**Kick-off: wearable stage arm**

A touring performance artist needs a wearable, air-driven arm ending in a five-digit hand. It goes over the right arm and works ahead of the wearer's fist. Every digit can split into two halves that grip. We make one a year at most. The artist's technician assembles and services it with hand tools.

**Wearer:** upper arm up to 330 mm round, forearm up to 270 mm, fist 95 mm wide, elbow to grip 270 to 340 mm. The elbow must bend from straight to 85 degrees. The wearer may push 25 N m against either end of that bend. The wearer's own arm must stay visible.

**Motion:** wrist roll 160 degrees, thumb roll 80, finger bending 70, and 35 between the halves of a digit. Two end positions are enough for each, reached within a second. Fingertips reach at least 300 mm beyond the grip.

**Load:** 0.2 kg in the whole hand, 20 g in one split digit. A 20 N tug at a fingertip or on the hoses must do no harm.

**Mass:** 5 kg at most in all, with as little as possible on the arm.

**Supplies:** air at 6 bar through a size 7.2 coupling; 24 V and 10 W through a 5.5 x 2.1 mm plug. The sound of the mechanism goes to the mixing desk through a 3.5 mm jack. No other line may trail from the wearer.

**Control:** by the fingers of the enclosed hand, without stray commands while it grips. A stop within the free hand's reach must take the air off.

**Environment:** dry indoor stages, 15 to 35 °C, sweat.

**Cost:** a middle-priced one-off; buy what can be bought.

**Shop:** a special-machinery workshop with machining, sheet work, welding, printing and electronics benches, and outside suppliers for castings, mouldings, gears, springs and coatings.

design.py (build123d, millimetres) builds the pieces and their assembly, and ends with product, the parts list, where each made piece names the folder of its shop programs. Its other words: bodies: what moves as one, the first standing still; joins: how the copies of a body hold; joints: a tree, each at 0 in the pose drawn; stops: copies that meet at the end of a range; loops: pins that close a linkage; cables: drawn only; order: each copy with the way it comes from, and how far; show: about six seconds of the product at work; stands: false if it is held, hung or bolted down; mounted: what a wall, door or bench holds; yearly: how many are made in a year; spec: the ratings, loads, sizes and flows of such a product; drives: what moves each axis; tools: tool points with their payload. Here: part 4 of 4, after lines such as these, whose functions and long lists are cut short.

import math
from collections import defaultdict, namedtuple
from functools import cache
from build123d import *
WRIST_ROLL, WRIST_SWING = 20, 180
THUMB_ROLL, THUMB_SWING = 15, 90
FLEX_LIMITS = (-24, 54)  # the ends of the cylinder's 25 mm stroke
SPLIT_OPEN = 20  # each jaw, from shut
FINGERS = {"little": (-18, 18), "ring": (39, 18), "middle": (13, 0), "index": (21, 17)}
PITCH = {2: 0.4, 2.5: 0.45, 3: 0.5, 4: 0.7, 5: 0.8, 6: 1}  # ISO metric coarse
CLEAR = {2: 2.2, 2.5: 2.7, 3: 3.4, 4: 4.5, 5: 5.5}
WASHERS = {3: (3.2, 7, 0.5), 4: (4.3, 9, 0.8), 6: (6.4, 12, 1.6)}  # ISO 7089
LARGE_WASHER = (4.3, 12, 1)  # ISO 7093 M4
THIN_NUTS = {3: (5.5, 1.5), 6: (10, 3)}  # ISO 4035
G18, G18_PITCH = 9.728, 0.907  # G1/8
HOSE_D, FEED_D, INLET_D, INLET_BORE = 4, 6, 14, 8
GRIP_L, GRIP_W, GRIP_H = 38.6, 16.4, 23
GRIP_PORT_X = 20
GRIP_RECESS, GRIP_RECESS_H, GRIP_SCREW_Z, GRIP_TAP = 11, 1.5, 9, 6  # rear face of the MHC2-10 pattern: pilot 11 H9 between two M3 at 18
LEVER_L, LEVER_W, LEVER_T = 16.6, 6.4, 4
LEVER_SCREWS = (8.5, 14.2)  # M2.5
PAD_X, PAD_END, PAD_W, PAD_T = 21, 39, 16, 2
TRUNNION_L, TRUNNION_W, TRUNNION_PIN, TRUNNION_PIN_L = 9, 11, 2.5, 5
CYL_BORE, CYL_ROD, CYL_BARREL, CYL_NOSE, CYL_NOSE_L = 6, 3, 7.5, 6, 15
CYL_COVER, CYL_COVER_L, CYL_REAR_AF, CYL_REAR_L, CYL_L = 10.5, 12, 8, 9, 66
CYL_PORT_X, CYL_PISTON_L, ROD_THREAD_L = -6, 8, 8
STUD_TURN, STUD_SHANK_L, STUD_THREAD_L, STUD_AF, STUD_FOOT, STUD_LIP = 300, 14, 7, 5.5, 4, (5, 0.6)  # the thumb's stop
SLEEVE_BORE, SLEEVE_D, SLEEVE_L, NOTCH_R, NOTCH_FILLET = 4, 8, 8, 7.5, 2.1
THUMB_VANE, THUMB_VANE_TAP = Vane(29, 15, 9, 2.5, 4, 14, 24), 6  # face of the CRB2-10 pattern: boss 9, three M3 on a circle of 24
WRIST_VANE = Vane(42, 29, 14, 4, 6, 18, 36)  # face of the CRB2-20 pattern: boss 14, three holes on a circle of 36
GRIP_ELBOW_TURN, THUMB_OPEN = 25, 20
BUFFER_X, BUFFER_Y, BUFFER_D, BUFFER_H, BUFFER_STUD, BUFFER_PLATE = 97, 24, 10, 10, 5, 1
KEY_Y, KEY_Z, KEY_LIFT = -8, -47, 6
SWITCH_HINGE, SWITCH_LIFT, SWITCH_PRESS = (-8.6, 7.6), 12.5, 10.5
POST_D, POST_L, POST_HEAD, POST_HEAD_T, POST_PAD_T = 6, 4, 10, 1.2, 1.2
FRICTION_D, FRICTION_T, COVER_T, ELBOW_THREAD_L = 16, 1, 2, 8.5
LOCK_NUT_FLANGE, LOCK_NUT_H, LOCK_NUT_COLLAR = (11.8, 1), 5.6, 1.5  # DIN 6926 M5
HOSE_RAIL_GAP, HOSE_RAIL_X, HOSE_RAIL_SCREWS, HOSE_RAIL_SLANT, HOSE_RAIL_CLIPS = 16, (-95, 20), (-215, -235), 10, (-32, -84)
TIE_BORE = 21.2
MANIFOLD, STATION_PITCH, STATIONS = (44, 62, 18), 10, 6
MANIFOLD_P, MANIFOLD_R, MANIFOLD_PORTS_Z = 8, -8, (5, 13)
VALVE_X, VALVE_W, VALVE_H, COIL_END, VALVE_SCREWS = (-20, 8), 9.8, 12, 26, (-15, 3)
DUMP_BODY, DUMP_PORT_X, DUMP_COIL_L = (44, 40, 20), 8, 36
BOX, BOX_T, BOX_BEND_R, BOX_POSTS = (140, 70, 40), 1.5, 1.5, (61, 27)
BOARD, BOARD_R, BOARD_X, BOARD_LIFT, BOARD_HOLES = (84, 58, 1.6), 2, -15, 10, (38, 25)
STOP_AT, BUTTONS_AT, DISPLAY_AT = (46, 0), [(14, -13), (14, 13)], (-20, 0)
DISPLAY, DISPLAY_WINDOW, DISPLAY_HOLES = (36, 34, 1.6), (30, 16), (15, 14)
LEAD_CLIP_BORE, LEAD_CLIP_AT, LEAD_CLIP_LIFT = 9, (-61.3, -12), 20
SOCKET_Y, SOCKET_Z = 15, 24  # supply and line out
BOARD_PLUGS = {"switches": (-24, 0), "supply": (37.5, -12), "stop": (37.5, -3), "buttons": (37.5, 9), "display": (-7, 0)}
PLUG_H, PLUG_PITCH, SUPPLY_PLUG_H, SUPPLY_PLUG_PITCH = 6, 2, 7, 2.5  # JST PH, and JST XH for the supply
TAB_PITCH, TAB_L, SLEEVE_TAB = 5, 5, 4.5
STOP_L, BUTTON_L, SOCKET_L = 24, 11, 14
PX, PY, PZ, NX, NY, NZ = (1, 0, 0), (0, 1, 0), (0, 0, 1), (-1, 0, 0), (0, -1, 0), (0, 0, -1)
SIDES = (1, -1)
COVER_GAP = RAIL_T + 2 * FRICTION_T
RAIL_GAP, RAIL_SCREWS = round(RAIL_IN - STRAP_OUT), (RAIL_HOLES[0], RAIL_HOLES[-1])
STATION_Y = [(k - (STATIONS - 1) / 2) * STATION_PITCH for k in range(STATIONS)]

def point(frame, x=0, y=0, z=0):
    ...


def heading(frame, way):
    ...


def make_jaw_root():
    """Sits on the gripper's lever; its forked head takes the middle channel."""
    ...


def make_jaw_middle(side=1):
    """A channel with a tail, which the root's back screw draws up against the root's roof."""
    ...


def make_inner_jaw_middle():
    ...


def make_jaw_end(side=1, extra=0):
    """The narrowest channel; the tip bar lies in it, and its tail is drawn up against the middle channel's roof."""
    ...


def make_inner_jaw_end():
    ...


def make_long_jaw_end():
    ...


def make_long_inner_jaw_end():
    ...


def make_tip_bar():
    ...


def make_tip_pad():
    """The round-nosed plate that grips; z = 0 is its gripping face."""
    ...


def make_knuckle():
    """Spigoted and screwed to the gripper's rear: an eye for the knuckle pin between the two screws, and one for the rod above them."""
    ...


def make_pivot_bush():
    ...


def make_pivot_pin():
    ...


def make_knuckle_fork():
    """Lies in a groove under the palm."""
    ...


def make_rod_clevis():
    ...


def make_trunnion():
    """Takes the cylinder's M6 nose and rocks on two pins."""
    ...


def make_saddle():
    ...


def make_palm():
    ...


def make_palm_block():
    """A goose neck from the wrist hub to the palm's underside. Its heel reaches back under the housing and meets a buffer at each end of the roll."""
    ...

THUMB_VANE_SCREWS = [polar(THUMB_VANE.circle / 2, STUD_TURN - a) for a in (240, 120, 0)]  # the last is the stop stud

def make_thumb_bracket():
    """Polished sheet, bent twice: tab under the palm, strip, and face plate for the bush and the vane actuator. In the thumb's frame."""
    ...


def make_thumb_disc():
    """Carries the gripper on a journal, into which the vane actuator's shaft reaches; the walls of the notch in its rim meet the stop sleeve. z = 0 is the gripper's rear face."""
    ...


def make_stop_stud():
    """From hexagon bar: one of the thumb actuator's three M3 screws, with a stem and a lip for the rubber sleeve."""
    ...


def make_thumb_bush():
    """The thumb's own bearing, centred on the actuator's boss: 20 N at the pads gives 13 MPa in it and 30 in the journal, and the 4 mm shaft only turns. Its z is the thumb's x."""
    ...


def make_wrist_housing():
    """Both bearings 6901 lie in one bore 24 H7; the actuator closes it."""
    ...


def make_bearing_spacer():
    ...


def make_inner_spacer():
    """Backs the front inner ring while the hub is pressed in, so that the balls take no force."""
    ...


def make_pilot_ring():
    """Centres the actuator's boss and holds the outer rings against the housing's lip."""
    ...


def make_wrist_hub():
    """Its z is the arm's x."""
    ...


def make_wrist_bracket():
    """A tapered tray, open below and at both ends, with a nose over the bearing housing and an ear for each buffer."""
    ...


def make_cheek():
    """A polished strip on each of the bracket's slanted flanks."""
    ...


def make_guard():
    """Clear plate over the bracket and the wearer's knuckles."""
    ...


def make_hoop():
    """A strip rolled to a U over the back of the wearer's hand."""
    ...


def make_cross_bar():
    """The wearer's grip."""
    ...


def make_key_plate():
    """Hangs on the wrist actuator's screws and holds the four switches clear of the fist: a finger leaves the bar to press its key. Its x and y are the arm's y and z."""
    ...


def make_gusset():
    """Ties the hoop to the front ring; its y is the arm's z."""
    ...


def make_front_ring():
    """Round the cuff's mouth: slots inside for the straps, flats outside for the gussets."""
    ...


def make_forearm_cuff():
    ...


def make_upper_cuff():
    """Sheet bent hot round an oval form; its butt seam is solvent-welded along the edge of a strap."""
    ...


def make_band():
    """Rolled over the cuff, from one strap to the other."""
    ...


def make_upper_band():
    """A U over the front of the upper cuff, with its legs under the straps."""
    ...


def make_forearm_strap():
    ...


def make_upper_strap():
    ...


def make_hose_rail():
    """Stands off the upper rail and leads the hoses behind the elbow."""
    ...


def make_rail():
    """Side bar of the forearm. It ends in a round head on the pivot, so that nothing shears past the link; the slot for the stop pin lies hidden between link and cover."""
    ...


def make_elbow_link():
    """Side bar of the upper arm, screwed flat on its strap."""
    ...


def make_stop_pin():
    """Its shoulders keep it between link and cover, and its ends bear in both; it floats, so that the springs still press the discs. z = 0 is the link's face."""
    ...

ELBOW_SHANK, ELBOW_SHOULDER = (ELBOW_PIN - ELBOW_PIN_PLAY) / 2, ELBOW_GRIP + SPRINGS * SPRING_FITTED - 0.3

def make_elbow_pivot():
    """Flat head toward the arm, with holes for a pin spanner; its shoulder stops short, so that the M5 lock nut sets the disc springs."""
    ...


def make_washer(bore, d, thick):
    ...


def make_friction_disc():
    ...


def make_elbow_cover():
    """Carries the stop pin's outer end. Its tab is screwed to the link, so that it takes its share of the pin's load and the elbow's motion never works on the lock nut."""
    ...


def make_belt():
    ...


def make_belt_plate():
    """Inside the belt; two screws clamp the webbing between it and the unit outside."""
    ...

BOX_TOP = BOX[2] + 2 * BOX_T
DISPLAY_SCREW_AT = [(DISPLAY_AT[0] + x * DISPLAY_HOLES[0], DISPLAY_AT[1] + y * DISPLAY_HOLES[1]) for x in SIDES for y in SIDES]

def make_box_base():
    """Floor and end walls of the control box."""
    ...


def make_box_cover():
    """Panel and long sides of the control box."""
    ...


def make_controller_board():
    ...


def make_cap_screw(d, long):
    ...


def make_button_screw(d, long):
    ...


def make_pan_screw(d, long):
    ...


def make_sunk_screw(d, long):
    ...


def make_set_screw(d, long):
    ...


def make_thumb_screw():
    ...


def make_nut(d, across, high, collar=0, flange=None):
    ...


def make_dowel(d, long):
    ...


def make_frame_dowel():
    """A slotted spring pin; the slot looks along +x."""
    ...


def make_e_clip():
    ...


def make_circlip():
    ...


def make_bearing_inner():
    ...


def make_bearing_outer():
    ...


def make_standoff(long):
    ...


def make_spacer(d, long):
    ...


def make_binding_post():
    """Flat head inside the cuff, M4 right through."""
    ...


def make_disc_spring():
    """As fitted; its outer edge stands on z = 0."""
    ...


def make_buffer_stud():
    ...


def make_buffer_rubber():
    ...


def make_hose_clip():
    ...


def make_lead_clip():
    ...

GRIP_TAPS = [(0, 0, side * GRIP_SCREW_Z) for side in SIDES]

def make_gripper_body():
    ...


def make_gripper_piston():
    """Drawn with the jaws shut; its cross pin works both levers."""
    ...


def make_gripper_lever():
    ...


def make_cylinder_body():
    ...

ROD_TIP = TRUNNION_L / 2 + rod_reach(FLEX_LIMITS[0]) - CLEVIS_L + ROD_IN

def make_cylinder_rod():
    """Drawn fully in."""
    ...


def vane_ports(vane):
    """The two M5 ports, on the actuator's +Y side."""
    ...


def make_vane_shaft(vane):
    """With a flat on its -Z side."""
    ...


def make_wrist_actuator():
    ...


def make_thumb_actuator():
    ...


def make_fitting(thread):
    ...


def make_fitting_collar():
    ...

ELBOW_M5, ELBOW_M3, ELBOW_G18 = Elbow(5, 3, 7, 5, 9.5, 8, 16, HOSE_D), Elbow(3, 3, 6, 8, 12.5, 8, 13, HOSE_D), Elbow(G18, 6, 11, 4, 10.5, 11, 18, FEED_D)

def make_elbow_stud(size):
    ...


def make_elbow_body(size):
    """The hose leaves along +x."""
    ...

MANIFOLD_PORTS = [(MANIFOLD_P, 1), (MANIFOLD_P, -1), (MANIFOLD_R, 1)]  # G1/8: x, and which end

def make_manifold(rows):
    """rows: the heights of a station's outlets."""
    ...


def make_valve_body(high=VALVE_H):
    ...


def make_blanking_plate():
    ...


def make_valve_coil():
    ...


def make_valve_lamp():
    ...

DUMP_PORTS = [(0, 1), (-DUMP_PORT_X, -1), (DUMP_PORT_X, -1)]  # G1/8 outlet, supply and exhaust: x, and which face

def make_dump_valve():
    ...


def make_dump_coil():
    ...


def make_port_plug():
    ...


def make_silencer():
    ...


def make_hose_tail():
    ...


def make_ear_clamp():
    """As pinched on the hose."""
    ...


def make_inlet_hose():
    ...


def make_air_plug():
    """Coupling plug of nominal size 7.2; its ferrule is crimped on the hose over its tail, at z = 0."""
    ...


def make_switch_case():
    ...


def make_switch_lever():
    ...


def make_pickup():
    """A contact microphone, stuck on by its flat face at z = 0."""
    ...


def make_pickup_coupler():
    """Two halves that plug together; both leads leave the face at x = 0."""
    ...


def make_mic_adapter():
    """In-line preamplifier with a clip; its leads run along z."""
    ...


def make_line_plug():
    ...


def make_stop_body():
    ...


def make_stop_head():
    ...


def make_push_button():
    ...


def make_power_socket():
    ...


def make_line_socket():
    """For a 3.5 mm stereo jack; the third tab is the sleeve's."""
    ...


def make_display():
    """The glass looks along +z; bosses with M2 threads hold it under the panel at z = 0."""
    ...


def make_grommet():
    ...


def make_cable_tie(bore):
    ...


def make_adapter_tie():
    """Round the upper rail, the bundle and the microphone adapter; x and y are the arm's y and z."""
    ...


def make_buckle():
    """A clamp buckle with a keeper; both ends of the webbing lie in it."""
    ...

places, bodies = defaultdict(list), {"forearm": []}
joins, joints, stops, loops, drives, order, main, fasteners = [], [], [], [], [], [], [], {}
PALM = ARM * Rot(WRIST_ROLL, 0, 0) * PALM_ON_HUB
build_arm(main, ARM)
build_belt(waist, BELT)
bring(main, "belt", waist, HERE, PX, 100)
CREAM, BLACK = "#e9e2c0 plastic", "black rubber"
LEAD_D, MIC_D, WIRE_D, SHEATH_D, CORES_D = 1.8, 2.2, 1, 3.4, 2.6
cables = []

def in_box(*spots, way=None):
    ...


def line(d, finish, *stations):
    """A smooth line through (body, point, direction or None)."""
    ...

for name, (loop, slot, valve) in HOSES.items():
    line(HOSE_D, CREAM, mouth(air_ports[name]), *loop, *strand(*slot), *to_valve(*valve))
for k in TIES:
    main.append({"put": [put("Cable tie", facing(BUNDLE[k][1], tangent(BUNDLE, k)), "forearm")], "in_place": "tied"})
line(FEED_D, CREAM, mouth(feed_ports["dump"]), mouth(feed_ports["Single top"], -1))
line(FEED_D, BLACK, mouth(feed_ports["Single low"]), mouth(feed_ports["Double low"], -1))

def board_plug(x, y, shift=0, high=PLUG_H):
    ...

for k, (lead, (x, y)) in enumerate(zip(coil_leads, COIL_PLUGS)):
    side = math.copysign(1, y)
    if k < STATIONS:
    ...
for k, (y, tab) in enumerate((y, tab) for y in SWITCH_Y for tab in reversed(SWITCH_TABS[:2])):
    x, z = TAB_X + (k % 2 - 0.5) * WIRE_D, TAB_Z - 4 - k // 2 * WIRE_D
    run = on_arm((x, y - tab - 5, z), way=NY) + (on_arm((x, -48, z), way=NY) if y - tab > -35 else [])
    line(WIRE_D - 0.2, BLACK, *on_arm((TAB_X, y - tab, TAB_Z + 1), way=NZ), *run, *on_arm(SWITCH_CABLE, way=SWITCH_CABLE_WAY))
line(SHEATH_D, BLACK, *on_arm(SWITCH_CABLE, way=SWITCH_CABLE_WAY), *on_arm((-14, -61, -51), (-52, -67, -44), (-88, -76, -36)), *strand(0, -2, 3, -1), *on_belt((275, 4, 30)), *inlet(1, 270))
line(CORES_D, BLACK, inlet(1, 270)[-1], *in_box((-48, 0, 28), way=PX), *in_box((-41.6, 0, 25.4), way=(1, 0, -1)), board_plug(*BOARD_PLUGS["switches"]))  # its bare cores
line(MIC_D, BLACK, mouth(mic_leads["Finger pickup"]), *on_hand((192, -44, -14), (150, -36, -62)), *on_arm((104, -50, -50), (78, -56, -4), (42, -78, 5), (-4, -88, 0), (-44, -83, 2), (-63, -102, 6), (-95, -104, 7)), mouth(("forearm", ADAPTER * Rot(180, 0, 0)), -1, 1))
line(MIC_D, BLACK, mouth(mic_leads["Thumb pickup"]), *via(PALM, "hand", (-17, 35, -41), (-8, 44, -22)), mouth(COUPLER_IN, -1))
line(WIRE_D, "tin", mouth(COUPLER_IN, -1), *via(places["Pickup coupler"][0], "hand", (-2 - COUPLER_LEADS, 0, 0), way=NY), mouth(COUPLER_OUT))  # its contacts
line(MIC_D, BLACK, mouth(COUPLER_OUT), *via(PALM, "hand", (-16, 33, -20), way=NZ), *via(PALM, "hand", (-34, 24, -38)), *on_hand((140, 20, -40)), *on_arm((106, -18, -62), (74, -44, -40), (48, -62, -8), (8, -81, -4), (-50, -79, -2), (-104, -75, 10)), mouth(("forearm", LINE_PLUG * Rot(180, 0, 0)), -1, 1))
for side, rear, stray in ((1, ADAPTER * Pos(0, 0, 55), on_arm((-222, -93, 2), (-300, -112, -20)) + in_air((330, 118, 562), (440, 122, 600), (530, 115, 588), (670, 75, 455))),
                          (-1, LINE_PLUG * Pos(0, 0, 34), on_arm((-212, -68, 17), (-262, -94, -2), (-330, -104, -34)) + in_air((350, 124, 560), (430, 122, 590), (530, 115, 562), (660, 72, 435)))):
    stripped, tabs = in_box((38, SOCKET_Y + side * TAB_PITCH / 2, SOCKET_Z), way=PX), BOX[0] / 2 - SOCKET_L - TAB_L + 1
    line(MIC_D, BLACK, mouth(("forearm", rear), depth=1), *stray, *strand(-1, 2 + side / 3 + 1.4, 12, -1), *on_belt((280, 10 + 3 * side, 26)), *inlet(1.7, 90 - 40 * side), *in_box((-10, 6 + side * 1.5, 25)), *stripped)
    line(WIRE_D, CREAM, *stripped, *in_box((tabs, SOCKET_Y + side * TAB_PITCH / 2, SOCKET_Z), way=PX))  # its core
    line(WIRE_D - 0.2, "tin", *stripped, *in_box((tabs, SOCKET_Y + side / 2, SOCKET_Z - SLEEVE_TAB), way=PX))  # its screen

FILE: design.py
# Wires in the control box; those from the panel lie in loops, so that the cover lifts clear before they are unplugged
for side in SIDES:
    tab = side * TAB_PITCH / 2
    line(WIRE_D, "#c0281e plastic" if side > 0 else BLACK, *in_box((BOX[0] / 2 - SOCKET_L - TAB_L + 1, tab - SOCKET_Y, SOCKET_Z), way=NX), *in_box((31, side - 13, 26)), board_plug(*BOARD_PLUGS["supply"], side * SUPPLY_PLUG_PITCH / 2, SUPPLY_PLUG_H))
    loop = in_box((61 + side, 6 - side, 10), (52 + side, 23 + side, 6), (38 - side, 13, 6), (35, side - 1, 16)) + in_box((28, side - 3, 25), way=NX)
    line(WIRE_D, "#c0281e plastic", *in_box((STOP_AT[0] + 1, tab, BOX_TOP - STOP_L - TAB_L + 2), way=PX), *loop, board_plug(*BOARD_PLUGS["stop"], side * PLUG_PITCH))
    loops_by_button = (in_box((30, side - 24, 32), (45 - side, side - 27, 33), (46 - side, -15 - side, 34), (33, -8 - side, 33), (26, 3 + side, 29)),
                       in_box((30, 26 + side, 30), (46, 28 + side, 26), (48, 28 + side, 14), (38, 25 + side, 12), (35, 17 + side, 19)) + in_box((28, 12 + side, 26), way=NX))
    for k, (x, y) in enumerate(BUTTONS_AT):
        line(WIRE_D, BLACK, *in_box((x + 1, y + tab, BOX_TOP - BUTTON_L - TAB_L + 2), way=PX), *loops_by_button[k], board_plug(*BOARD_PLUGS["buttons"], (3 * k + (side - 3) / 2) * PLUG_PITCH))
line(LEAD_D, BLACK, *in_box((DISPLAY_AT[0] - 12, 0, BOX_TOP - BOX_T - 3 - DISPLAY[2]), way=NZ), *in_box((-22, -3, 26.8), (-4, -10, 28), (5.5, 0, 29), (-4, 8.5, 30), (-13.5, 3.5, 28.5)), board_plug(*BOARD_PLUGS["display"]))

if __name__ == "__main__":
    assembly = Compound(children=[
        *[place * piece for piece in [make_forearm_cuff()] for place in places["Forearm cuff"]],  # Forearm cuff
        *[place * piece for piece in [make_band()] for place in places["Band"]],  # Band
        *[place * piece for piece in [make_binding_post()] for place in places["Binding post"]],  # Binding post
        *[place * piece for piece in [make_washer(POST_D, POST_HEAD, POST_PAD_T)] for place in places["Post pad"]],  # Post pad
        *[place * piece for piece in [make_forearm_strap()] for place in places["Forearm strap"]],  # Forearm strap
        *[place * piece for piece in [make_washer(*WASHERS[4])] for place in places["Washer M4"]],  # Washer M4
        *[place * piece for piece in [make_upper_cuff()] for place in places["Upper cuff"]],  # Upper cuff
        *[place * piece for piece in [make_upper_band()] for place in places["Upper band"]],  # Upper band
        *[place * piece for piece in [make_washer(*LARGE_WASHER)] for place in places["Large washer M4"]],  # Large washer M4
        *[place * piece for piece in [make_upper_strap()] for place in places["Upper strap"]],  # Upper strap
        *[place * piece for piece in [make_spacer(4, COVER_GAP)] for place in places["Spacer 6"]],  # Spacer 6
        *[place * piece for piece in [make_elbow_link()] for place in places["Elbow link"]],  # Elbow link
        *[place * piece for piece in [make_stop_pin()] for place in places["Stop pin"]],  # Stop pin
        *[place * piece for piece in [make_elbow_pivot()] for place in places["Elbow pivot"]],  # Elbow pivot
        *[place * piece for piece in [make_friction_disc()] for place in places["Friction disc"]],  # Friction disc
        *[place * piece for piece in [make_spacer(5, RAIL_GAP)] for place in places["Rail spacer"]],  # Rail spacer
        *[place * piece for piece in [make_rail()] for place in places["Rail"]],  # Rail
        *[place * piece for piece in [make_elbow_cover()] for place in places["Elbow cover"]],  # Elbow cover
        *[place * piece for piece in [make_disc_spring()] for place in places["Disc spring"]],  # Disc spring
        *[place * piece for piece in [make_nut(5, 8, LOCK_NUT_H, LOCK_NUT_COLLAR, LOCK_NUT_FLANGE)] for place in places["Lock nut M5"]],  # Lock nut M5
        *[place * piece for piece in [make_spacer(4, HOSE_RAIL_GAP)] for place in places["Spacer 16"]],  # Spacer 16
        *[place * piece for piece in [make_hose_rail()] for place in places["Hose rail"]],  # Hose rail
        *[place * piece for piece in [make_thumb_screw()] for place in places["Thumb screw"]],  # Thumb screw
        *[place * piece for piece in [make_hose_clip()] for place in places["Hose clip"]],  # Hose clip
        *[place * piece for piece in [make_front_ring()] for place in places["Front ring"]],  # Front ring
        *[place * piece for piece in [make_gusset()] for place in places["Gusset"]],  # Gusset
        *[place * piece for piece in [make_hoop()] for place in places["Hoop"]],  # Hoop
        *[place * piece for piece in [make_cross_bar()] for place in places["Cross bar"]],  # Cross bar
        *[place * piece for piece in [make_frame_dowel()] for place in places["Frame dowel"]],  # Frame dowel
        *[place * piece for piece in [make_key_plate()] for place in places["Key plate"]],  # Key plate
        *[place * piece for piece in [make_washer(CLEAR[2], 4, KEY_LIFT)] for place in places["Switch spacer"]],  # Switch spacer
        *[place * piece for piece in [make_switch_case()] for place in places["Switch case"]],  # Switch case
        *[place * piece for piece in [make_switch_lever()] for place in places["Switch lever"]],  # Switch lever
        *[place * piece for piece in [make_wrist_bracket()] for place in places["Wrist bracket"]],  # Wrist bracket
        *[place * piece for piece in [make_cheek()] for place in places["Cheek"]],  # Cheek
        *[place * piece for piece in [make_buffer_stud()] for place in places["Buffer stud"]],  # Buffer stud
        *[place * piece for piece in [make_buffer_rubber()] for place in places["Buffer rubber"]],  # Buffer rubber
        *[place * piece for piece in [make_wrist_housing()] for place in places["Wrist housing"]],  # Wrist housing
        *[place * piece for piece in [make_bearing_inner()] for place in places["Bearing inner"]],  # Bearing inner
        *[place * piece for piece in [make_bearing_outer()] for place in places["Bearing outer"]],  # Bearing outer
        *[place * piece for piece in [make_bearing_spacer()] for place in places["Bearing spacer"]],  # Bearing spacer
        *[place * piece for piece in [make_inner_spacer()] for place in places["Inner spacer"]],  # Inner spacer
        *[place * piece for piece in [make_wrist_hub()] for place in places["Wrist hub"]],  # Wrist hub
        *[place * piece for piece in [make_circlip()] for place in places["Circlip"]],  # Circlip
        *[place * piece for piece in [make_pilot_ring()] for place in places["Pilot ring"]],  # Pilot ring
        *[place * piece for piece in [make_wrist_actuator()] for place in places["Wrist actuator"]],  # Wrist actuator
        *[place * piece for piece in [make_vane_shaft(WRIST_VANE)] for place in places["Wrist shaft"]],  # Wrist shaft
        *[place * piece for piece in [make_elbow_stud(ELBOW_M5)] for place in places["Wrist elbow stud"]],  # Wrist elbow stud
        *[place * piece for piece in [make_elbow_body(ELBOW_M5)] for place in places["Wrist elbow body"]],  # Wrist elbow body
        *[place * piece for piece in [make_palm_block()] for place in places["Palm block"]],  # Palm block
        *[place * piece for piece in [make_palm()] for place in places["Palm"]],  # Palm
        *[place * piece for piece in [make_gripper_body()] for place in places["Gripper body"]],  # Gripper body
        *[place * piece for piece in [make_gripper_piston()] for place in places["Gripper piston"]],  # Gripper piston
        *[place * piece for piece in [make_gripper_lever()] for place in places["Gripper lever"]],  # Gripper lever
        *[place * piece for piece in [make_jaw_end()] for place in places["Jaw end"]],  # Jaw end
        *[place * piece for piece in [make_inner_jaw_end()] for place in places["Inner jaw end"]],  # Inner jaw end
        *[place * piece for piece in [make_tip_bar()] for place in places["Tip bar"]],  # Tip bar
        *[place * piece for piece in [make_tip_pad()] for place in places["Tip pad"]],  # Tip pad
        *[place * piece for piece in [make_jaw_middle()] for place in places["Jaw middle"]],  # Jaw middle
        *[place * piece for piece in [make_inner_jaw_middle()] for place in places["Inner jaw middle"]],  # Inner jaw middle
        *[place * piece for piece in [make_jaw_root()] for place in places["Jaw root"]],  # Jaw root
        *[place * piece for piece in [make_knuckle()] for place in places["Knuckle"]],  # Knuckle
        *[place * piece for piece in [make_pivot_bush()] for place in places["Pivot bush"]],  # Pivot bush
        *[place * piece for piece in [make_elbow_stud(ELBOW_M3)] for place in places["Gripper elbow stud"]],  # Gripper elbow stud
        *[place * piece for piece in [make_elbow_body(ELBOW_M3)] for place in places["Gripper elbow body"]],  # Gripper elbow body
        *[place * piece for piece in [make_knuckle_fork()] for place in places["Knuckle fork"]],  # Knuckle fork
        *[place * piece for piece in [make_pivot_pin()] for place in places["Pivot pin"]],  # Pivot pin
        *[place * piece for piece in [make_e_clip()] for place in places["E-clip"]],  # E-clip
        *[place * piece for piece in [make_pickup()] for place in places["Finger pickup"]],  # Finger pickup
        *[place * piece for piece in [make_cylinder_body()] for place in places["Cylinder body"]],  # Cylinder body
        *[place * piece for piece in [make_cylinder_rod()] for place in places["Cylinder rod"]],  # Cylinder rod
        *[place * piece for piece in [make_trunnion()] for place in places["Trunnion"]],  # Trunnion
        *[place * piece for piece in [make_washer(*WASHERS[6])] for place in places["Washer M6"]],  # Washer M6
        *[place * piece for piece in [make_nut(6, *THIN_NUTS[6])] for place in places["Thin nut M6"]],  # Thin nut M6
        *[place * piece for piece in [make_nut(3, *THIN_NUTS[3])] for place in places["Thin nut M3"]],  # Thin nut M3
        *[place * piece for piece in [make_rod_clevis()] for place in places["Rod clevis"]],  # Rod clevis
        *[place * piece for piece in [make_saddle()] for place in places["Saddle"]],  # Saddle
        *[place * piece for piece in [make_dowel(TRUNNION_PIN, TRUNNION_PIN_L)] for place in places["Trunnion pin"]],  # Trunnion pin
        *[place * piece for piece in [make_fitting(5)] for place in places["Fitting M5"]],  # Fitting M5
        *[place * piece for piece in [make_fitting_collar()] for place in places["Fitting collar"]],  # Fitting collar
        *[place * piece for piece in [make_long_jaw_end()] for place in places["Long jaw end"]],  # Long jaw end
        *[place * piece for piece in [make_long_inner_jaw_end()] for place in places["Long inner jaw end"]],  # Long inner jaw end
        *[place * piece for piece in [make_elbow_stud(ELBOW_M5)] for place in places["Elbow stud"]],  # Elbow stud
        *[place * piece for piece in [make_elbow_body(ELBOW_M5)] for place in places["Elbow body"]],  # Elbow body
        *[place * piece for piece in [make_thumb_disc()] for place in places["Thumb disc"]],  # Thumb disc
        *[place * piece for piece in [make_fitting(3)] for place in places["Fitting M3"]],  # Fitting M3
        *[place * piece for piece in [make_fitting_collar()] for place in places["Fitting M3 collar"]],  # Fitting M3 collar
        *[place * piece for piece in [make_pickup()] for place in places["Thumb pickup"]],  # Thumb pickup
        *[place * piece for piece in [make_thumb_bracket()] for place in places["Thumb bracket"]],  # Thumb bracket
        *[place * piece for piece in [make_thumb_bush()] for place in places["Thumb bush"]],  # Thumb bush
        *[place * piece for piece in [make_thumb_actuator()] for place in places["Thumb actuator"]],  # Thumb actuator
        *[place * piece for piece in [make_vane_shaft(THUMB_VANE)] for place in places["Thumb shaft"]],  # Thumb shaft
        *[place * piece for piece in [make_stop_stud()] for place in places["Stop stud"]],  # Stop stud
        *[place * piece for piece in [make_washer(SLEEVE_BORE, SLEEVE_D, SLEEVE_L)] for place in places["Stop sleeve"]],  # Stop sleeve
        *[place * piece for piece in [make_fitting(5)] for place in places["Thumb fitting"]],  # Thumb fitting
        *[place * piece for piece in [make_fitting_collar()] for place in places["Grey collar"]],  # Grey collar
        *[place * piece for piece in [make_guard()] for place in places["Guard"]],  # Guard
        *[place * piece for piece in [make_mic_adapter()] for place in places["Mic adapter"]],  # Mic adapter
        *[place * piece for piece in [make_adapter_tie()] for place in places["Adapter tie"]],  # Adapter tie
        *[place * piece for piece in [make_line_plug()] for place in places["Line plug"]],  # Line plug
        *[place * piece for piece in [make_pickup_coupler()] for place in places["Pickup coupler"]],  # Pickup coupler
        *[place * piece for piece in [make_buckle()] for place in places["Buckle"]],  # Buckle
        *[place * piece for piece in [make_belt()] for place in places["Belt"]],  # Belt
        *[place * piece for piece in [make_manifold(MANIFOLD_PORTS_Z)] for place in places["Double manifold"]],  # Double manifold
        *[place * piece for piece in [make_belt_plate()] for place in places["Belt plate"]],  # Belt plate
        *[place * piece for piece in [make_valve_body()] for place in places["Double valve"]],  # Double valve
        *[place * piece for piece in [make_valve_coil()] for place in places["Double coil"]],  # Double coil
        *[place * piece for piece in [make_valve_lamp()] for place in places["Double lamp"]],  # Double lamp
        *[place * piece for piece in [make_silencer()] for place in places["Silencer"]],  # Silencer
        *[place * piece for piece in [make_elbow_stud(ELBOW_G18)] for place in places["Feed elbow stud"]],  # Feed elbow stud
        *[place * piece for piece in [make_elbow_body(ELBOW_G18)] for place in places["Feed elbow body"]],  # Feed elbow body
        *[place * piece for piece in [make_port_plug()] for place in places["Port plug"]],  # Port plug
        *[place * piece for piece in [make_manifold(MANIFOLD_PORTS_Z[1:])] for place in places["Single manifold"]],  # Single manifold
        *[place * piece for piece in [make_valve_body()] for place in places["Single valve"]],  # Single valve
        *[place * piece for piece in [make_valve_coil()] for place in places["Single coil"]],  # Single coil
        *[place * piece for piece in [make_valve_lamp()] for place in places["Single lamp"]],  # Single lamp
        *[place * piece for piece in [make_blanking_plate()] for place in places["Blanking plate"]],  # Blanking plate
        *[place * piece for piece in [make_dump_valve()] for place in places["Dump valve"]],  # Dump valve
        *[place * piece for piece in [make_dump_coil()] for place in places["Dump coil"]],  # Dump coil
        *[place * piece for piece in [make_hose_tail()] for place in places["Hose tail"]],  # Hose tail
        *[place * piece for piece in [make_inlet_hose()] for place in places["Inlet hose"]],  # Inlet hose
        *[place * piece for piece in [make_ear_clamp()] for place in places["Ear clamp"]],  # Ear clamp
        *[place * piece for piece in [make_air_plug()] for place in places["Air plug"]],  # Air plug
        *[place * piece for piece in [make_box_base()] for place in places["Box base"]],  # Box base
        *[place * piece for piece in [make_standoff(BOARD_LIFT)] for place in places["Standoff 10"]],  # Standoff 10
        *[place * piece for piece in [make_standoff(LEAD_CLIP_LIFT)] for place in places["Standoff 20"]],  # Standoff 20
        *[place * piece for piece in [make_standoff(BOX[2])] for place in places["Standoff 40"]],  # Standoff 40
        *[place * piece for piece in [make_power_socket()] for place in places["Power socket"]],  # Power socket
        *[place * piece for piece in [make_nut(12, 14, 2)] for place in places["Panel nut M12"]],  # Panel nut M12
        *[place * piece for piece in [make_line_socket()] for place in places["Line socket"]],  # Line socket
        *[place * piece for piece in [make_grommet()] for place in places["Grommet"]],  # Grommet
        *[place * piece for piece in [make_washer(*WASHERS[3])] for place in places["Washer M3"]],  # Washer M3
        *[place * piece for piece in [make_controller_board()] for place in places["Controller board"]],  # Controller board
        *[place * piece for piece in [make_box_cover()] for place in places["Box cover"]],  # Box cover
        *[place * piece for piece in [make_stop_body()] for place in places["Stop body"]],  # Stop body
        *[place * piece for piece in [make_stop_head()] for place in places["Stop head"]],  # Stop head
        *[place * piece for piece in [make_nut(16, 19, 3)] for place in places["Panel nut M16"]],  # Panel nut M16
        *[place * piece for piece in [make_push_button()] for place in places["Push button"]],  # Push button
        *[place * piece for piece in [make_display()] for place in places["Display"]],  # Display
        *[place * piece for piece in [make_cable_tie(TIE_BORE)] for place in places["Cable tie"]],  # Cable tie
        *[place * piece for piece in [make_lead_clip()] for place in places["Lead clip"]],  # Lead clip
        *[place * piece for piece in [make_button_screw(3, 6)] for place in places["Button screw M3x6"]],  # Button screw M3x6
        *[place * piece for piece in [make_button_screw(3, 8)] for place in places["Button screw M3x8"]],  # Button screw M3x8
        *[place * piece for piece in [make_button_screw(4, 10)] for place in places["Button screw M4x10"]],  # Button screw M4x10
        *[place * piece for piece in [make_button_screw(4, 12)] for place in places["Button screw M4x12"]],  # Button screw M4x12
        *[place * piece for piece in [make_button_screw(4, 25)] for place in places["Button screw M4x25"]],  # Button screw M4x25
        *[place * piece for piece in [make_button_screw(4, 8)] for place in places["Button screw M4x8"]],  # Button screw M4x8
        *[place * piece for piece in [make_button_screw(5, 16)] for place in places["Button screw M5x16"]],  # Button screw M5x16
        *[place * piece for piece in [make_button_screw(5, 18)] for place in places["Button screw M5x18"]],  # Button screw M5x18
        *[place * piece for piece in [make_cap_screw(2.5, 10)] for place in places["Cap screw M2.5x10"]],  # Cap screw M2.5x10
        *[place * piece for piece in [make_cap_screw(2.5, 5)] for place in places["Cap screw M2.5x5"]],  # Cap screw M2.5x5
        *[place * piece for piece in [make_cap_screw(2.5, 8)] for place in places["Cap screw M2.5x8"]],  # Cap screw M2.5x8
        *[place * piece for piece in [make_cap_screw(2, 5)] for place in places["Cap screw M2x5"]],  # Cap screw M2x5
        *[place * piece for piece in [make_cap_screw(2, 6)] for place in places["Cap screw M2x6"]],  # Cap screw M2x6
        *[place * piece for piece in [make_cap_screw(3, 12)] for place in places["Cap screw M3x12"]],  # Cap screw M3x12
        *[place * piece for piece in [make_cap_screw(3, 14)] for place in places["Cap screw M3x14"]],  # Cap screw M3x14
        *[place * piece for piece in [make_cap_screw(3, 20)] for place in places["Cap screw M3x20"]],  # Cap screw M3x20
        *[place * piece for piece in [make_cap_screw(3, 25)] for place in places["Cap screw M3x25"]],  # Cap screw M3x25
        *[place * piece for piece in [make_cap_screw(3, 5)] for place in places["Cap screw M3x5"]],  # Cap screw M3x5
        *[place * piece for piece in [make_cap_screw(3, 8)] for place in places["Cap screw M3x8"]],  # Cap screw M3x8
        *[place * piece for piece in [make_cap_screw(4, 10)] for place in places["Cap screw M4x10"]],  # Cap screw M4x10
        *[place * piece for piece in [make_pan_screw(2, 16)] for place in places["Pan screw M2x16"]],  # Pan screw M2x16
        *[place * piece for piece in [make_pan_screw(2, 5)] for place in places["Pan screw M2x5"]],  # Pan screw M2x5
        *[place * piece for piece in [make_pan_screw(2, 8)] for place in places["Pan screw M2x8"]],  # Pan screw M2x8
        *[place * piece for piece in [make_set_screw(3, 3)] for place in places["Set screw M3x3"]],  # Set screw M3x3
        *[place * piece for piece in [make_set_screw(4, 4)] for place in places["Set screw M4x4"]],  # Set screw M4x4
        *[place * piece for piece in [make_sunk_screw(2, 5)] for place in places["Sunk screw M2x5"]],  # Sunk screw M2x5
        *[place * piece for piece in [make_sunk_screw(3, 12)] for place in places["Sunk screw M3x12"]],  # Sunk screw M3x12
        *[place * piece for piece in [make_sunk_screw(3, 40)] for place in places["Sunk screw M3x40"]],  # Sunk screw M3x40
        *[place * piece for piece in [make_sunk_screw(4, 8)] for place in places["Sunk screw M4x8"]],  # Sunk screw M4x8
        *[place * piece for piece in [make_sunk_screw(4, 12)] for place in places["Sunk screw M4x12"]],  # Sunk screw M4x12
    ])

ALU, SHEET_ALU, STAINLESS = "aluminium 6061-T6", "aluminium 5052-H32", "stainless steel 304"
GREY, BRIGHT, POLISHED, DARK = "#626160 anodised aluminium", "aluminium", "stainless steel", "black anodised aluminium"
MADE = {
    (ALU, GREY): ["Jaw root", "Jaw middle", "Inner jaw middle", "Jaw end", "Inner jaw end", "Long jaw end", "Long inner jaw end", "Tip bar", "Tip pad", "Knuckle"],
    (ALU, BRIGHT): ["Knuckle fork", "Rod clevis", "Trunnion", "Saddle", "Palm", "Wrist housing", "Bearing spacer", "Inner spacer", "Pilot ring", "Wrist bracket"],
    (ALU, DARK): ["Palm block", "Cross bar", "Key plate", "Gusset", "Front ring"],
    (SHEET_ALU, BRIGHT): ["Belt plate", "Cheek"],
    (SHEET_ALU, "#d8d8d2 paint"): ["Box base", "Box cover"],
    (STAINLESS, POLISHED): ["Thumb bracket", "Band", "Upper band", "Forearm strap", "Upper strap", "Rail", "Elbow link", "Hose rail", "Elbow cover", "Hoop"],
    ("stainless steel 303", POLISHED): ["Pivot pin", "Thumb disc", "Stop stud", "Wrist hub", "Elbow pivot", "Stop pin"],
    ("phosphor bronze", "bronze"): ["Pivot bush"],
    ("phosphor bronze", "#2e2b29 blackened bronze"): ["Thumb bush"],
    ("acrylic", "clear"): ["Guard", "Forearm cuff", "Upper cuff"],
    ("acetal (POM)", "black plastic"): ["Friction disc"],
    ("fabric", "black fabric"): ["Belt"],
    ("FR4", "green"): ["Controller board"],
}


def thread(d, at, way, long, male=False, pitch=None):
    return {"male": male, "d": d, "pitch": pitch or (G18_PITCH if d == G18 else PITCH[d]), "from": tuple(at), "to": tuple(Vector(at) + long * Vector(way))}


def stud(d, long, pitch=None):
    return [thread(d, (0, 0, 0), NZ, long, True, pitch)]


def bought(name, material, finish, grams, threads=()):
    return {"bought": name, "material": material, "finish": finish, "grams": grams, **({"threads": list(threads)} if threads else {})}


def vane_threads(vane):
    return [thread(5, point(port), heading(port, NZ), 4.5) for port in vane_ports(vane)]


GRIPPER = "angular air gripper (finger cylinder), bore 10, MHC2-10 pattern, single-acting, normally open, 0.09 N m a jaw at 6 bar"
CYLINDER = "pen air cylinder 6 x 25, double-acting, with rubber bumpers, 17 N out and 12.7 N in at 6 bar"
WRIST_DRIVE, THUMB_DRIVE = "vane rotary air actuator, size 20, 270 deg, with rubber bumpers, 0.8 N m at 6 bar", "vane rotary air actuator, size 10, 180 deg, 0.14 N m at 6 bar"
BUFFER = "rubber stop buffer 10 x 10, stud M4 x 5, 38 N/mm"
SWITCH = "lever microswitch 20 x 10, gold contacts, 24 V 0.1 A"
STOP_BUTTON, DUMP_VALVE = "emergency stop button 16 mm, latching, 1 NC, 24 V 3 A", "solenoid valve 3/2 G1/8, normally venting, 24 V 2 W"
FITTING, NICKEL = "push-in fitting {}, 4 mm tube, straight, with seal and fixed orifice {}, 10 bar", "nickel-plated brass"
pieces = {name: {"folder": name.lower().replace(" ", "_"), "material": material, "finish": finish} for (material, finish), names in MADE.items() for name in names}
pieces["Elbow pivot"]["threads"] = [thread(5, (0, 0, ELBOW_SHOULDER + 1.6), PZ, ELBOW_THREAD_L - 1.6, True)]
pieces["Stop stud"]["threads"] = [thread(3, (0, 0, -STUD_SHANK_L), PZ, STUD_THREAD_L, True)]
pieces |= fasteners | {name: {"bought": size, "finish": POLISHED} for name, size in {
    "Washer M3": "ISO7089 M3", "Washer M4": "ISO7089 M4", "Washer M6": "ISO7089 M6", "Thin nut M3": "ISO4035 M3", "Thin nut M6": "ISO4035 M6", "E-clip": "DIN6799 2.3",
    "Trunnion pin": "ISO2338 2.5x5", "Bearing inner": "BEARING 6901", "Bearing outer": "BEARING 6901"}.items()}
pieces |= {
    "Gripper body": bought(GRIPPER, "aluminium", "#7d7c79 anodised aluminium", 30, [*[thread(3, at, PX, GRIP_TAP) for at in GRIP_TAPS], thread(3, (GRIP_PORT_X, 0, -GRIP_H / 2), PZ, 4)]),
    "Gripper piston": bought(GRIPPER, "stainless steel", POLISHED, 3),
    "Gripper lever": bought(GRIPPER, "hardened steel", "blackened steel", 3, [thread(2.5, (x, 0, LEVER_T / 2), NZ, LEVER_T) for x in LEVER_SCREWS]),
    "Cylinder body": bought(CYLINDER, "stainless steel and brass", POLISHED, 17, [thread(CYL_NOSE, (0, 0, 0), PX, CYL_NOSE_L, True), thread(5, (-CYL_L, 0, 0), PX, 5), thread(5, (CYL_PORT_X, 0, CYL_COVER / 2 + 1), NZ, 4)]),
    "Cylinder rod": bought(CYLINDER, "stainless steel", "chrome", 4, [thread(CYL_ROD, (ROD_TIP, 0, 0), NX, ROD_THREAD_L, True)]),
    "Wrist actuator": bought(WRIST_DRIVE, "aluminium", BRIGHT, 88, vane_threads(WRIST_VANE)),
    "Wrist shaft": bought(WRIST_DRIVE, "steel", POLISHED, 17),
    "Thumb actuator": bought(THUMB_DRIVE, "aluminium", DARK, 22, [*vane_threads(THUMB_VANE), *[thread(3, (0, y, z), NX, THUMB_VANE_TAP) for y, z in THUMB_VANE_SCREWS]]),
    "Thumb shaft": bought(THUMB_DRIVE, "stainless steel", POLISHED, 4),
    "Fitting M5": bought(FITTING.format("M5", 0.15), "brass", NICKEL, 2.4, stud(5, 3)),

    "Fitting M3": bought(FITTING.format("M3", 0.15), "brass", NICKEL, 2.2, stud(3, 3)),
    "Thumb fitting": bought(FITTING.format("M5", 0.1), "brass", NICKEL, 2.4, stud(5, 3)),
    "Fitting collar": bought(FITTING.format("M5", 0.15), "acetal", "#2f62c4 plastic", 0.1),
    "Fitting M3 collar": bought(FITTING.format("M3", 0.15), "acetal", "#2f62c4 plastic", 0.1),
    "Grey collar": bought(FITTING.format("M5", 0.1), "acetal", "#b9b6ae plastic", 0.1),
    "Circlip": bought("shaft circlip DIN 471 12 x 1, groove 11.5 x 1.1", "spring steel", "blackened steel", 0.5),
    "Binding post": bought("binding post M4, barrel 6 x 4, flat head 10", "brass", NICKEL, 1, [thread(4, (0, 0, POST_L), NZ, POST_L + POST_HEAD_T)]),
    "Post pad": bought("silicone washer 6 x 10 x 1.2, 40 Shore A", "silicone", "#e4e0d0 plastic", 0.1),
    "Large washer M4": bought("large washer ISO 7093 M4, 4.3 x 12 x 1", "stainless steel", POLISHED, 0.8),
    "Disc spring": bought("disc spring DIN 2093 B, 16 x 8.2 x 0.6, 410 N", "spring steel 51CrV4", "phosphated, dark grey", 0.7) | {"flexible": True},
    "Frame dowel": bought("slotted spring pin ISO 8752 3 x 8, heavy duty, 6.32 kN", "spring steel", "blackened steel", 0.26) | {"flexible": True},
    "Buffer stud": bought(BUFFER, "steel", "zinc steel", 1.1, stud(4, BUFFER_STUD)),
    "Buffer rubber": bought(BUFFER, "rubber, 55 shore a", BLACK, 0.8),
    "Stop sleeve": bought("rubber sleeve 8 x 4, 8 long, NBR 70 Shore A", "rubber NBR", BLACK, 0.4),
    "Lock nut M5": bought("flange lock nut DIN 6926 M5, with nylon insert", "stainless steel", POLISHED, 2, [thread(5, (0, 0, 0), PZ, LOCK_NUT_H)]),
    "Rail spacer": bought(f"aluminium round spacer M5 x {RAIL_GAP}, plain, outside 10", "aluminium", BRIGHT, 1.5),
    **{f"Spacer {long}": bought(f"aluminium round spacer M4 x {long}, plain, outside 8", "aluminium", BRIGHT, long / 10) for long in (COVER_GAP, HOSE_RAIL_GAP)},
    "Thumb screw": bought("knurled thumb screw M4 x 25, with collar, head 16 x 9.5", "stainless steel", POLISHED, 9.5, stud(4, 25)),
    "Hose clip": bought("nylon P-clip for a 26 mm bundle", "PA6", "#e4e0d0 plastic", 2),
    "Switch spacer": bought("brass round spacer M2 x 6, plain, outside 4", "brass", NICKEL, 0.4),
    "Switch case": bought(SWITCH, "pbt", "black plastic", 1.6),
    "Switch lever": bought(SWITCH, "stainless steel 301", POLISHED, 0.15),
    "Finger pickup": bought("contact microphone 26 mm, self-adhesive, chromed, with screened lead", "brass", "chrome", 12),
    "Thumb pickup": bought("contact microphone 26 mm, self-adhesive, with screened lead", "ABS", "black plastic", 6),
    "Mic adapter": bought("in-line microphone adapter with clip, passive", "ABS", "black plastic", 14),
    "Line plug": bought("in-line jack plug and socket 3.5 mm", "PVC", "black plastic", 6),
    "Pickup coupler": bought("two-pole microphone lead coupler 20 x 14 x 8, keyed, with catch", "ABS", "black plastic", 2),
    "Cable tie": bought("nylon cable tie 2.5 x 100, cut off", "PA6", "#efece2 plastic", 0.2) | {"flexible": True},
    "Lead clip": bought("nylon P-clip 9 mm, 10 wide, M4, black", "PA6", "black plastic", 0.8),
    "Adapter tie": bought("nylon cable tie 2.5 x 160, cut off", "PA6", "#efece2 plastic", 0.3) | {"flexible": True},
    "Inlet hose": bought("air hose 14 x 8, 10 bar", "rubber", "#ddd5b0 plastic", 32) | {"tube": INLET_D},
    "Ear clamp": bought("one-ear hose clamp 14 mm", "stainless steel", POLISHED, 2),
    "Buckle": bought("clamp buckle for 40 mm webbing", "acetal", "#4a4340 plastic", 9),
    "Blanking plate": bought("blanking plate for a 10 mm valve station", "aluminium", BRIGHT, 3),
    "Silencer": bought("plastic silencer G1/8", "HDPE", "black plastic", 6, stud(G18, 6)),
    "Port plug": bought("port plug G1/8 with seal", "steel", "blackened steel", 5, stud(G18, 6)),
    "Hose tail": bought("hose tail G1/8 for 8 mm hose", "brass", NICKEL, 12, stud(G18, 7)),
    "Air plug": bought("air coupling plug, nominal size 7.2, with ferrule", "steel", POLISHED, 20),
    "Dump valve": bought(DUMP_VALVE, "aluminium", "#3f3c39 paint", 55, [thread(G18, (x, face * DUMP_BODY[1] / 2, DUMP_BODY[2] / 2), (0, -face, 0), 8) for x, face in DUMP_PORTS]),
    "Dump coil": bought(DUMP_VALVE, "PA6", "black plastic", 55),
    "Power socket": bought("panel power socket 5.5 x 2.1, M12, 24 V 3 A", "brass", "black plastic", 8, stud(12, SOCKET_L, 0.75)),
    "Line socket": bought("panel jack socket 3.5 mm, stereo, M12", "brass", NICKEL, 8, stud(12, SOCKET_L, 0.75)),
    "Push button": bought("panel push button 12 mm, 1 NO, 24 V 1 A", "PA6", "#c0281e plastic", 5, stud(12, BUTTON_L, 0.75)),
    "Stop body": bought(STOP_BUTTON, "PA6", "#e0b818 plastic", 14, stud(16, 12, 1)),
    "Stop head": bought(STOP_BUTTON, "PA6", "#c0281e plastic", 6),
    "Panel nut M12": bought("thin panel nut M12 x 0.75", "brass", NICKEL, 1, [thread(12, (0, 0, 0), PZ, 2, pitch=0.75)]),
    "Panel nut M16": bought("thin panel nut M16 x 1", "brass", NICKEL, 3, [thread(16, (0, 0, 0), PZ, 3, pitch=1)]),
    "Display": bought("OLED display module 1.3 inch, I2C, 5 V 0.1 W", "FR4", "black glass", 7, [thread(2, (x - DISPLAY_AT[0], y - DISPLAY_AT[1], 0), NZ, 3 + DISPLAY[2]) for x, y in DISPLAY_SCREW_AT]),
    "Grommet": bought("rubber grommet for a 20 mm hole, bore 16", "rubber", BLACK, 1.5),
}
for name, size, shape, grams in (("Elbow", "M5, 4 mm tube, with seal and fixed orifice 0.13", ELBOW_M5, 2), ("Wrist elbow", "M5, 4 mm tube, with seal and fixed orifice 0.25", ELBOW_M5, 2),
                                 ("Gripper elbow", "M3, long, 4 mm tube, with seal and fixed orifice 0.15", ELBOW_M3, 2), ("Feed elbow", "G1/8, 6 mm tube, with seal", ELBOW_G18, 7)):
    pieces[f"{name} stud"] = bought(f"compact push-in elbow {size}, 10 bar", "brass", NICKEL, grams, stud(shape.thread, shape.long))
    pieces[f"{name} body"] = bought(f"compact push-in elbow {size}, 10 bar", "PBT", "black plastic" if shape is ELBOW_G18 else "#b9b6ae plastic", grams / 2)
for long in (BOARD_LIFT, LEAD_CLIP_LIFT, BOX[2]):
    pieces[f"Standoff {long}"] = bought(f"brass spacing pillar M3 x {long}, tapped at both ends", "brass", "brass", 0.2 * long, [thread(3, (0, 0, z), way, min(8, long / 2)) for z, way in ((0, PZ), (long, NZ))])
for name, ways in (("Double", "5/2"), ("Single", "3/2")):
    valve = f"solenoid valve {ways}, 10 mm, base-mounted, with lamp, 24 V 0.55 W"
    pieces[f"{name} manifold"] = bought(f"manifold for six {ways} valves, G1/8, 4 mm push-in ports", "aluminium", "#3f3c39 anodised aluminium", 105, [
        *[thread(G18, (x, end * MANIFOLD[1] / 2, MANIFOLD[2] / 2), (0, -end, 0), 7) for x, end in MANIFOLD_PORTS], *[thread(2, (x, y, MANIFOLD[2]), NZ, 4.6) for x in VALVE_SCREWS for y in STATION_Y]])
    for part, material, finish, grams in (("valve", "aluminium", "#5d5852 paint", 9), ("coil", "PBT", "black plastic", 11), ("lamp", "PC", "#7a1c18 plastic", 0.2)):
        pieces[f"{name} {part}"] = bought(valve, material, finish, grams)

OPEN_HAND, FIST = ({f"{name} flexion": limit - flex for name, (flex, opening) in FINGERS.items()} for limit in FLEX_LIMITS)
ROLL_IN, ROLL_OUT = {"wrist": -WRIST_SWING / 2 - WRIST_ROLL, "thumb roll": THUMB_SWING - THUMB_ROLL}, {"wrist": WRIST_SWING / 2 - WRIST_ROLL, "thumb roll": -THUMB_ROLL}
SPLIT = {f"{name} split": SPLIT_OPEN - opening for name, (flex, opening) in FINGERS.items()} | {"thumb split": SPLIT_OPEN - THUMB_OPEN}
SHUT = {name: value - SPLIT_OPEN for name, value in SPLIT.items()}

product = {
    "name": "Extended Arm",
    "yearly": 1,
    "pieces": pieces,
    "bodies": bodies,
    "joins": joins,
    "joints": joints,
    "stops": stops,
    "loops": loops,
    "drives": drives,
    "tools": [{"on": "Palm-1", "at": point(PALM, 40, 0, -45), "payload_kg": 0.2},
              *[{"on": f"Tip pad-{k}", "at": point(places["Tip pad"][k - 1], PAD_END - PAD_W / 2), "payload_kg": 0.02} for k in (7, 9)]],  # in the split index finger and thumb
    # Rails: 24 V, 1 A from an outside supply at the power socket, through fuse F1 to the board; 5 V, 0.1 A from converter U2 for the controller and the display.
    # The stop button lies in the 24 V coil rail: pressed, it drops all coils, and the dump valve vents the arm.
    # Coils, 23 mA each, each on a twin lead from a keyed plug: finger flexion 1 to 4, thumb roll and wrist on transistors Q1 to Q6; the five splits and the dump valve (83 mA) on Q7 to Q12.
    # Leads that are wired differently have different plugs: supply JST XH 2-way; coils PH 2-way, stop button 3-way, display 4-way, panel buttons 5-way, finger switches 8-way.
    # Four finger switches (one 8-core cable) and two panel buttons go to inputs of U1, the second button to an analogue one with a pull-up of its own; the display hangs on its I2C port. Both pickups go to the line socket.
    # Air, 6 bar from an outside regulator with a 5 micron filter: plug, 8 mm hose, dump valve, 6 mm feed to both manifolds, seventeen 4 mm hoses to the cylinders, grippers and vane actuators.
    # The orifice in each actuator's fitting sets its speed: 0.15 passes 2.8 cm3/s (a finger cylinder's 0.7 cm3 in 0.25 s), 0.13 passes 2.1 (its rod side's 0.53 cm3 in 0.25 s), 0.25 passes 8 (the wrist's 6 cm3 in 0.75 s), 0.1 passes 1.2 (the thumb roll's 0.45 cm3 in 0.38 s).
    "cables": cables,
    "order": order + main,
    "show": [
        {"move": OPEN_HAND | SHUT, "seconds": 0.9},
        {"move": SPLIT | {"key 1": SWITCH_PRESS}, "seconds": 0.7},
        {"move": ROLL_IN | {"key 1": 0}, "seconds": 1.1},
        {"move": FIST | SHUT, "seconds": 0.9},
        {"move": ROLL_OUT, "seconds": 1.4},
        {"move": OPEN_HAND | SPLIT, "seconds": 1},
    ],
    "stands": False,
    "mounted": ["Forearm cuff-1", "Belt-1"],  # on the wearer's arm and waist
    "spec": {"grams": 4000, "volts": 24, "watts": 10,
             "work": [{"drive": "index rod", "by": "fluid", "out": "index flexion", "travel": FLEX_LIMITS[1] - FLEX_LIMITS[0] - 1, "newtons": 130, "rated": 12.7}],  # its own weight and a quarter of the payload
             "loads": [{"joint": "elbow", "newton_metres": 25}],  # the wearer's arm against the stops
             "flows": [{"of": "air", "bar": 6, "in": point(places["Air plug"][0], 0, 0, 32), "out": point(places["Hose tail"][0], 0, 0, -5), "bore": 5}]},
}
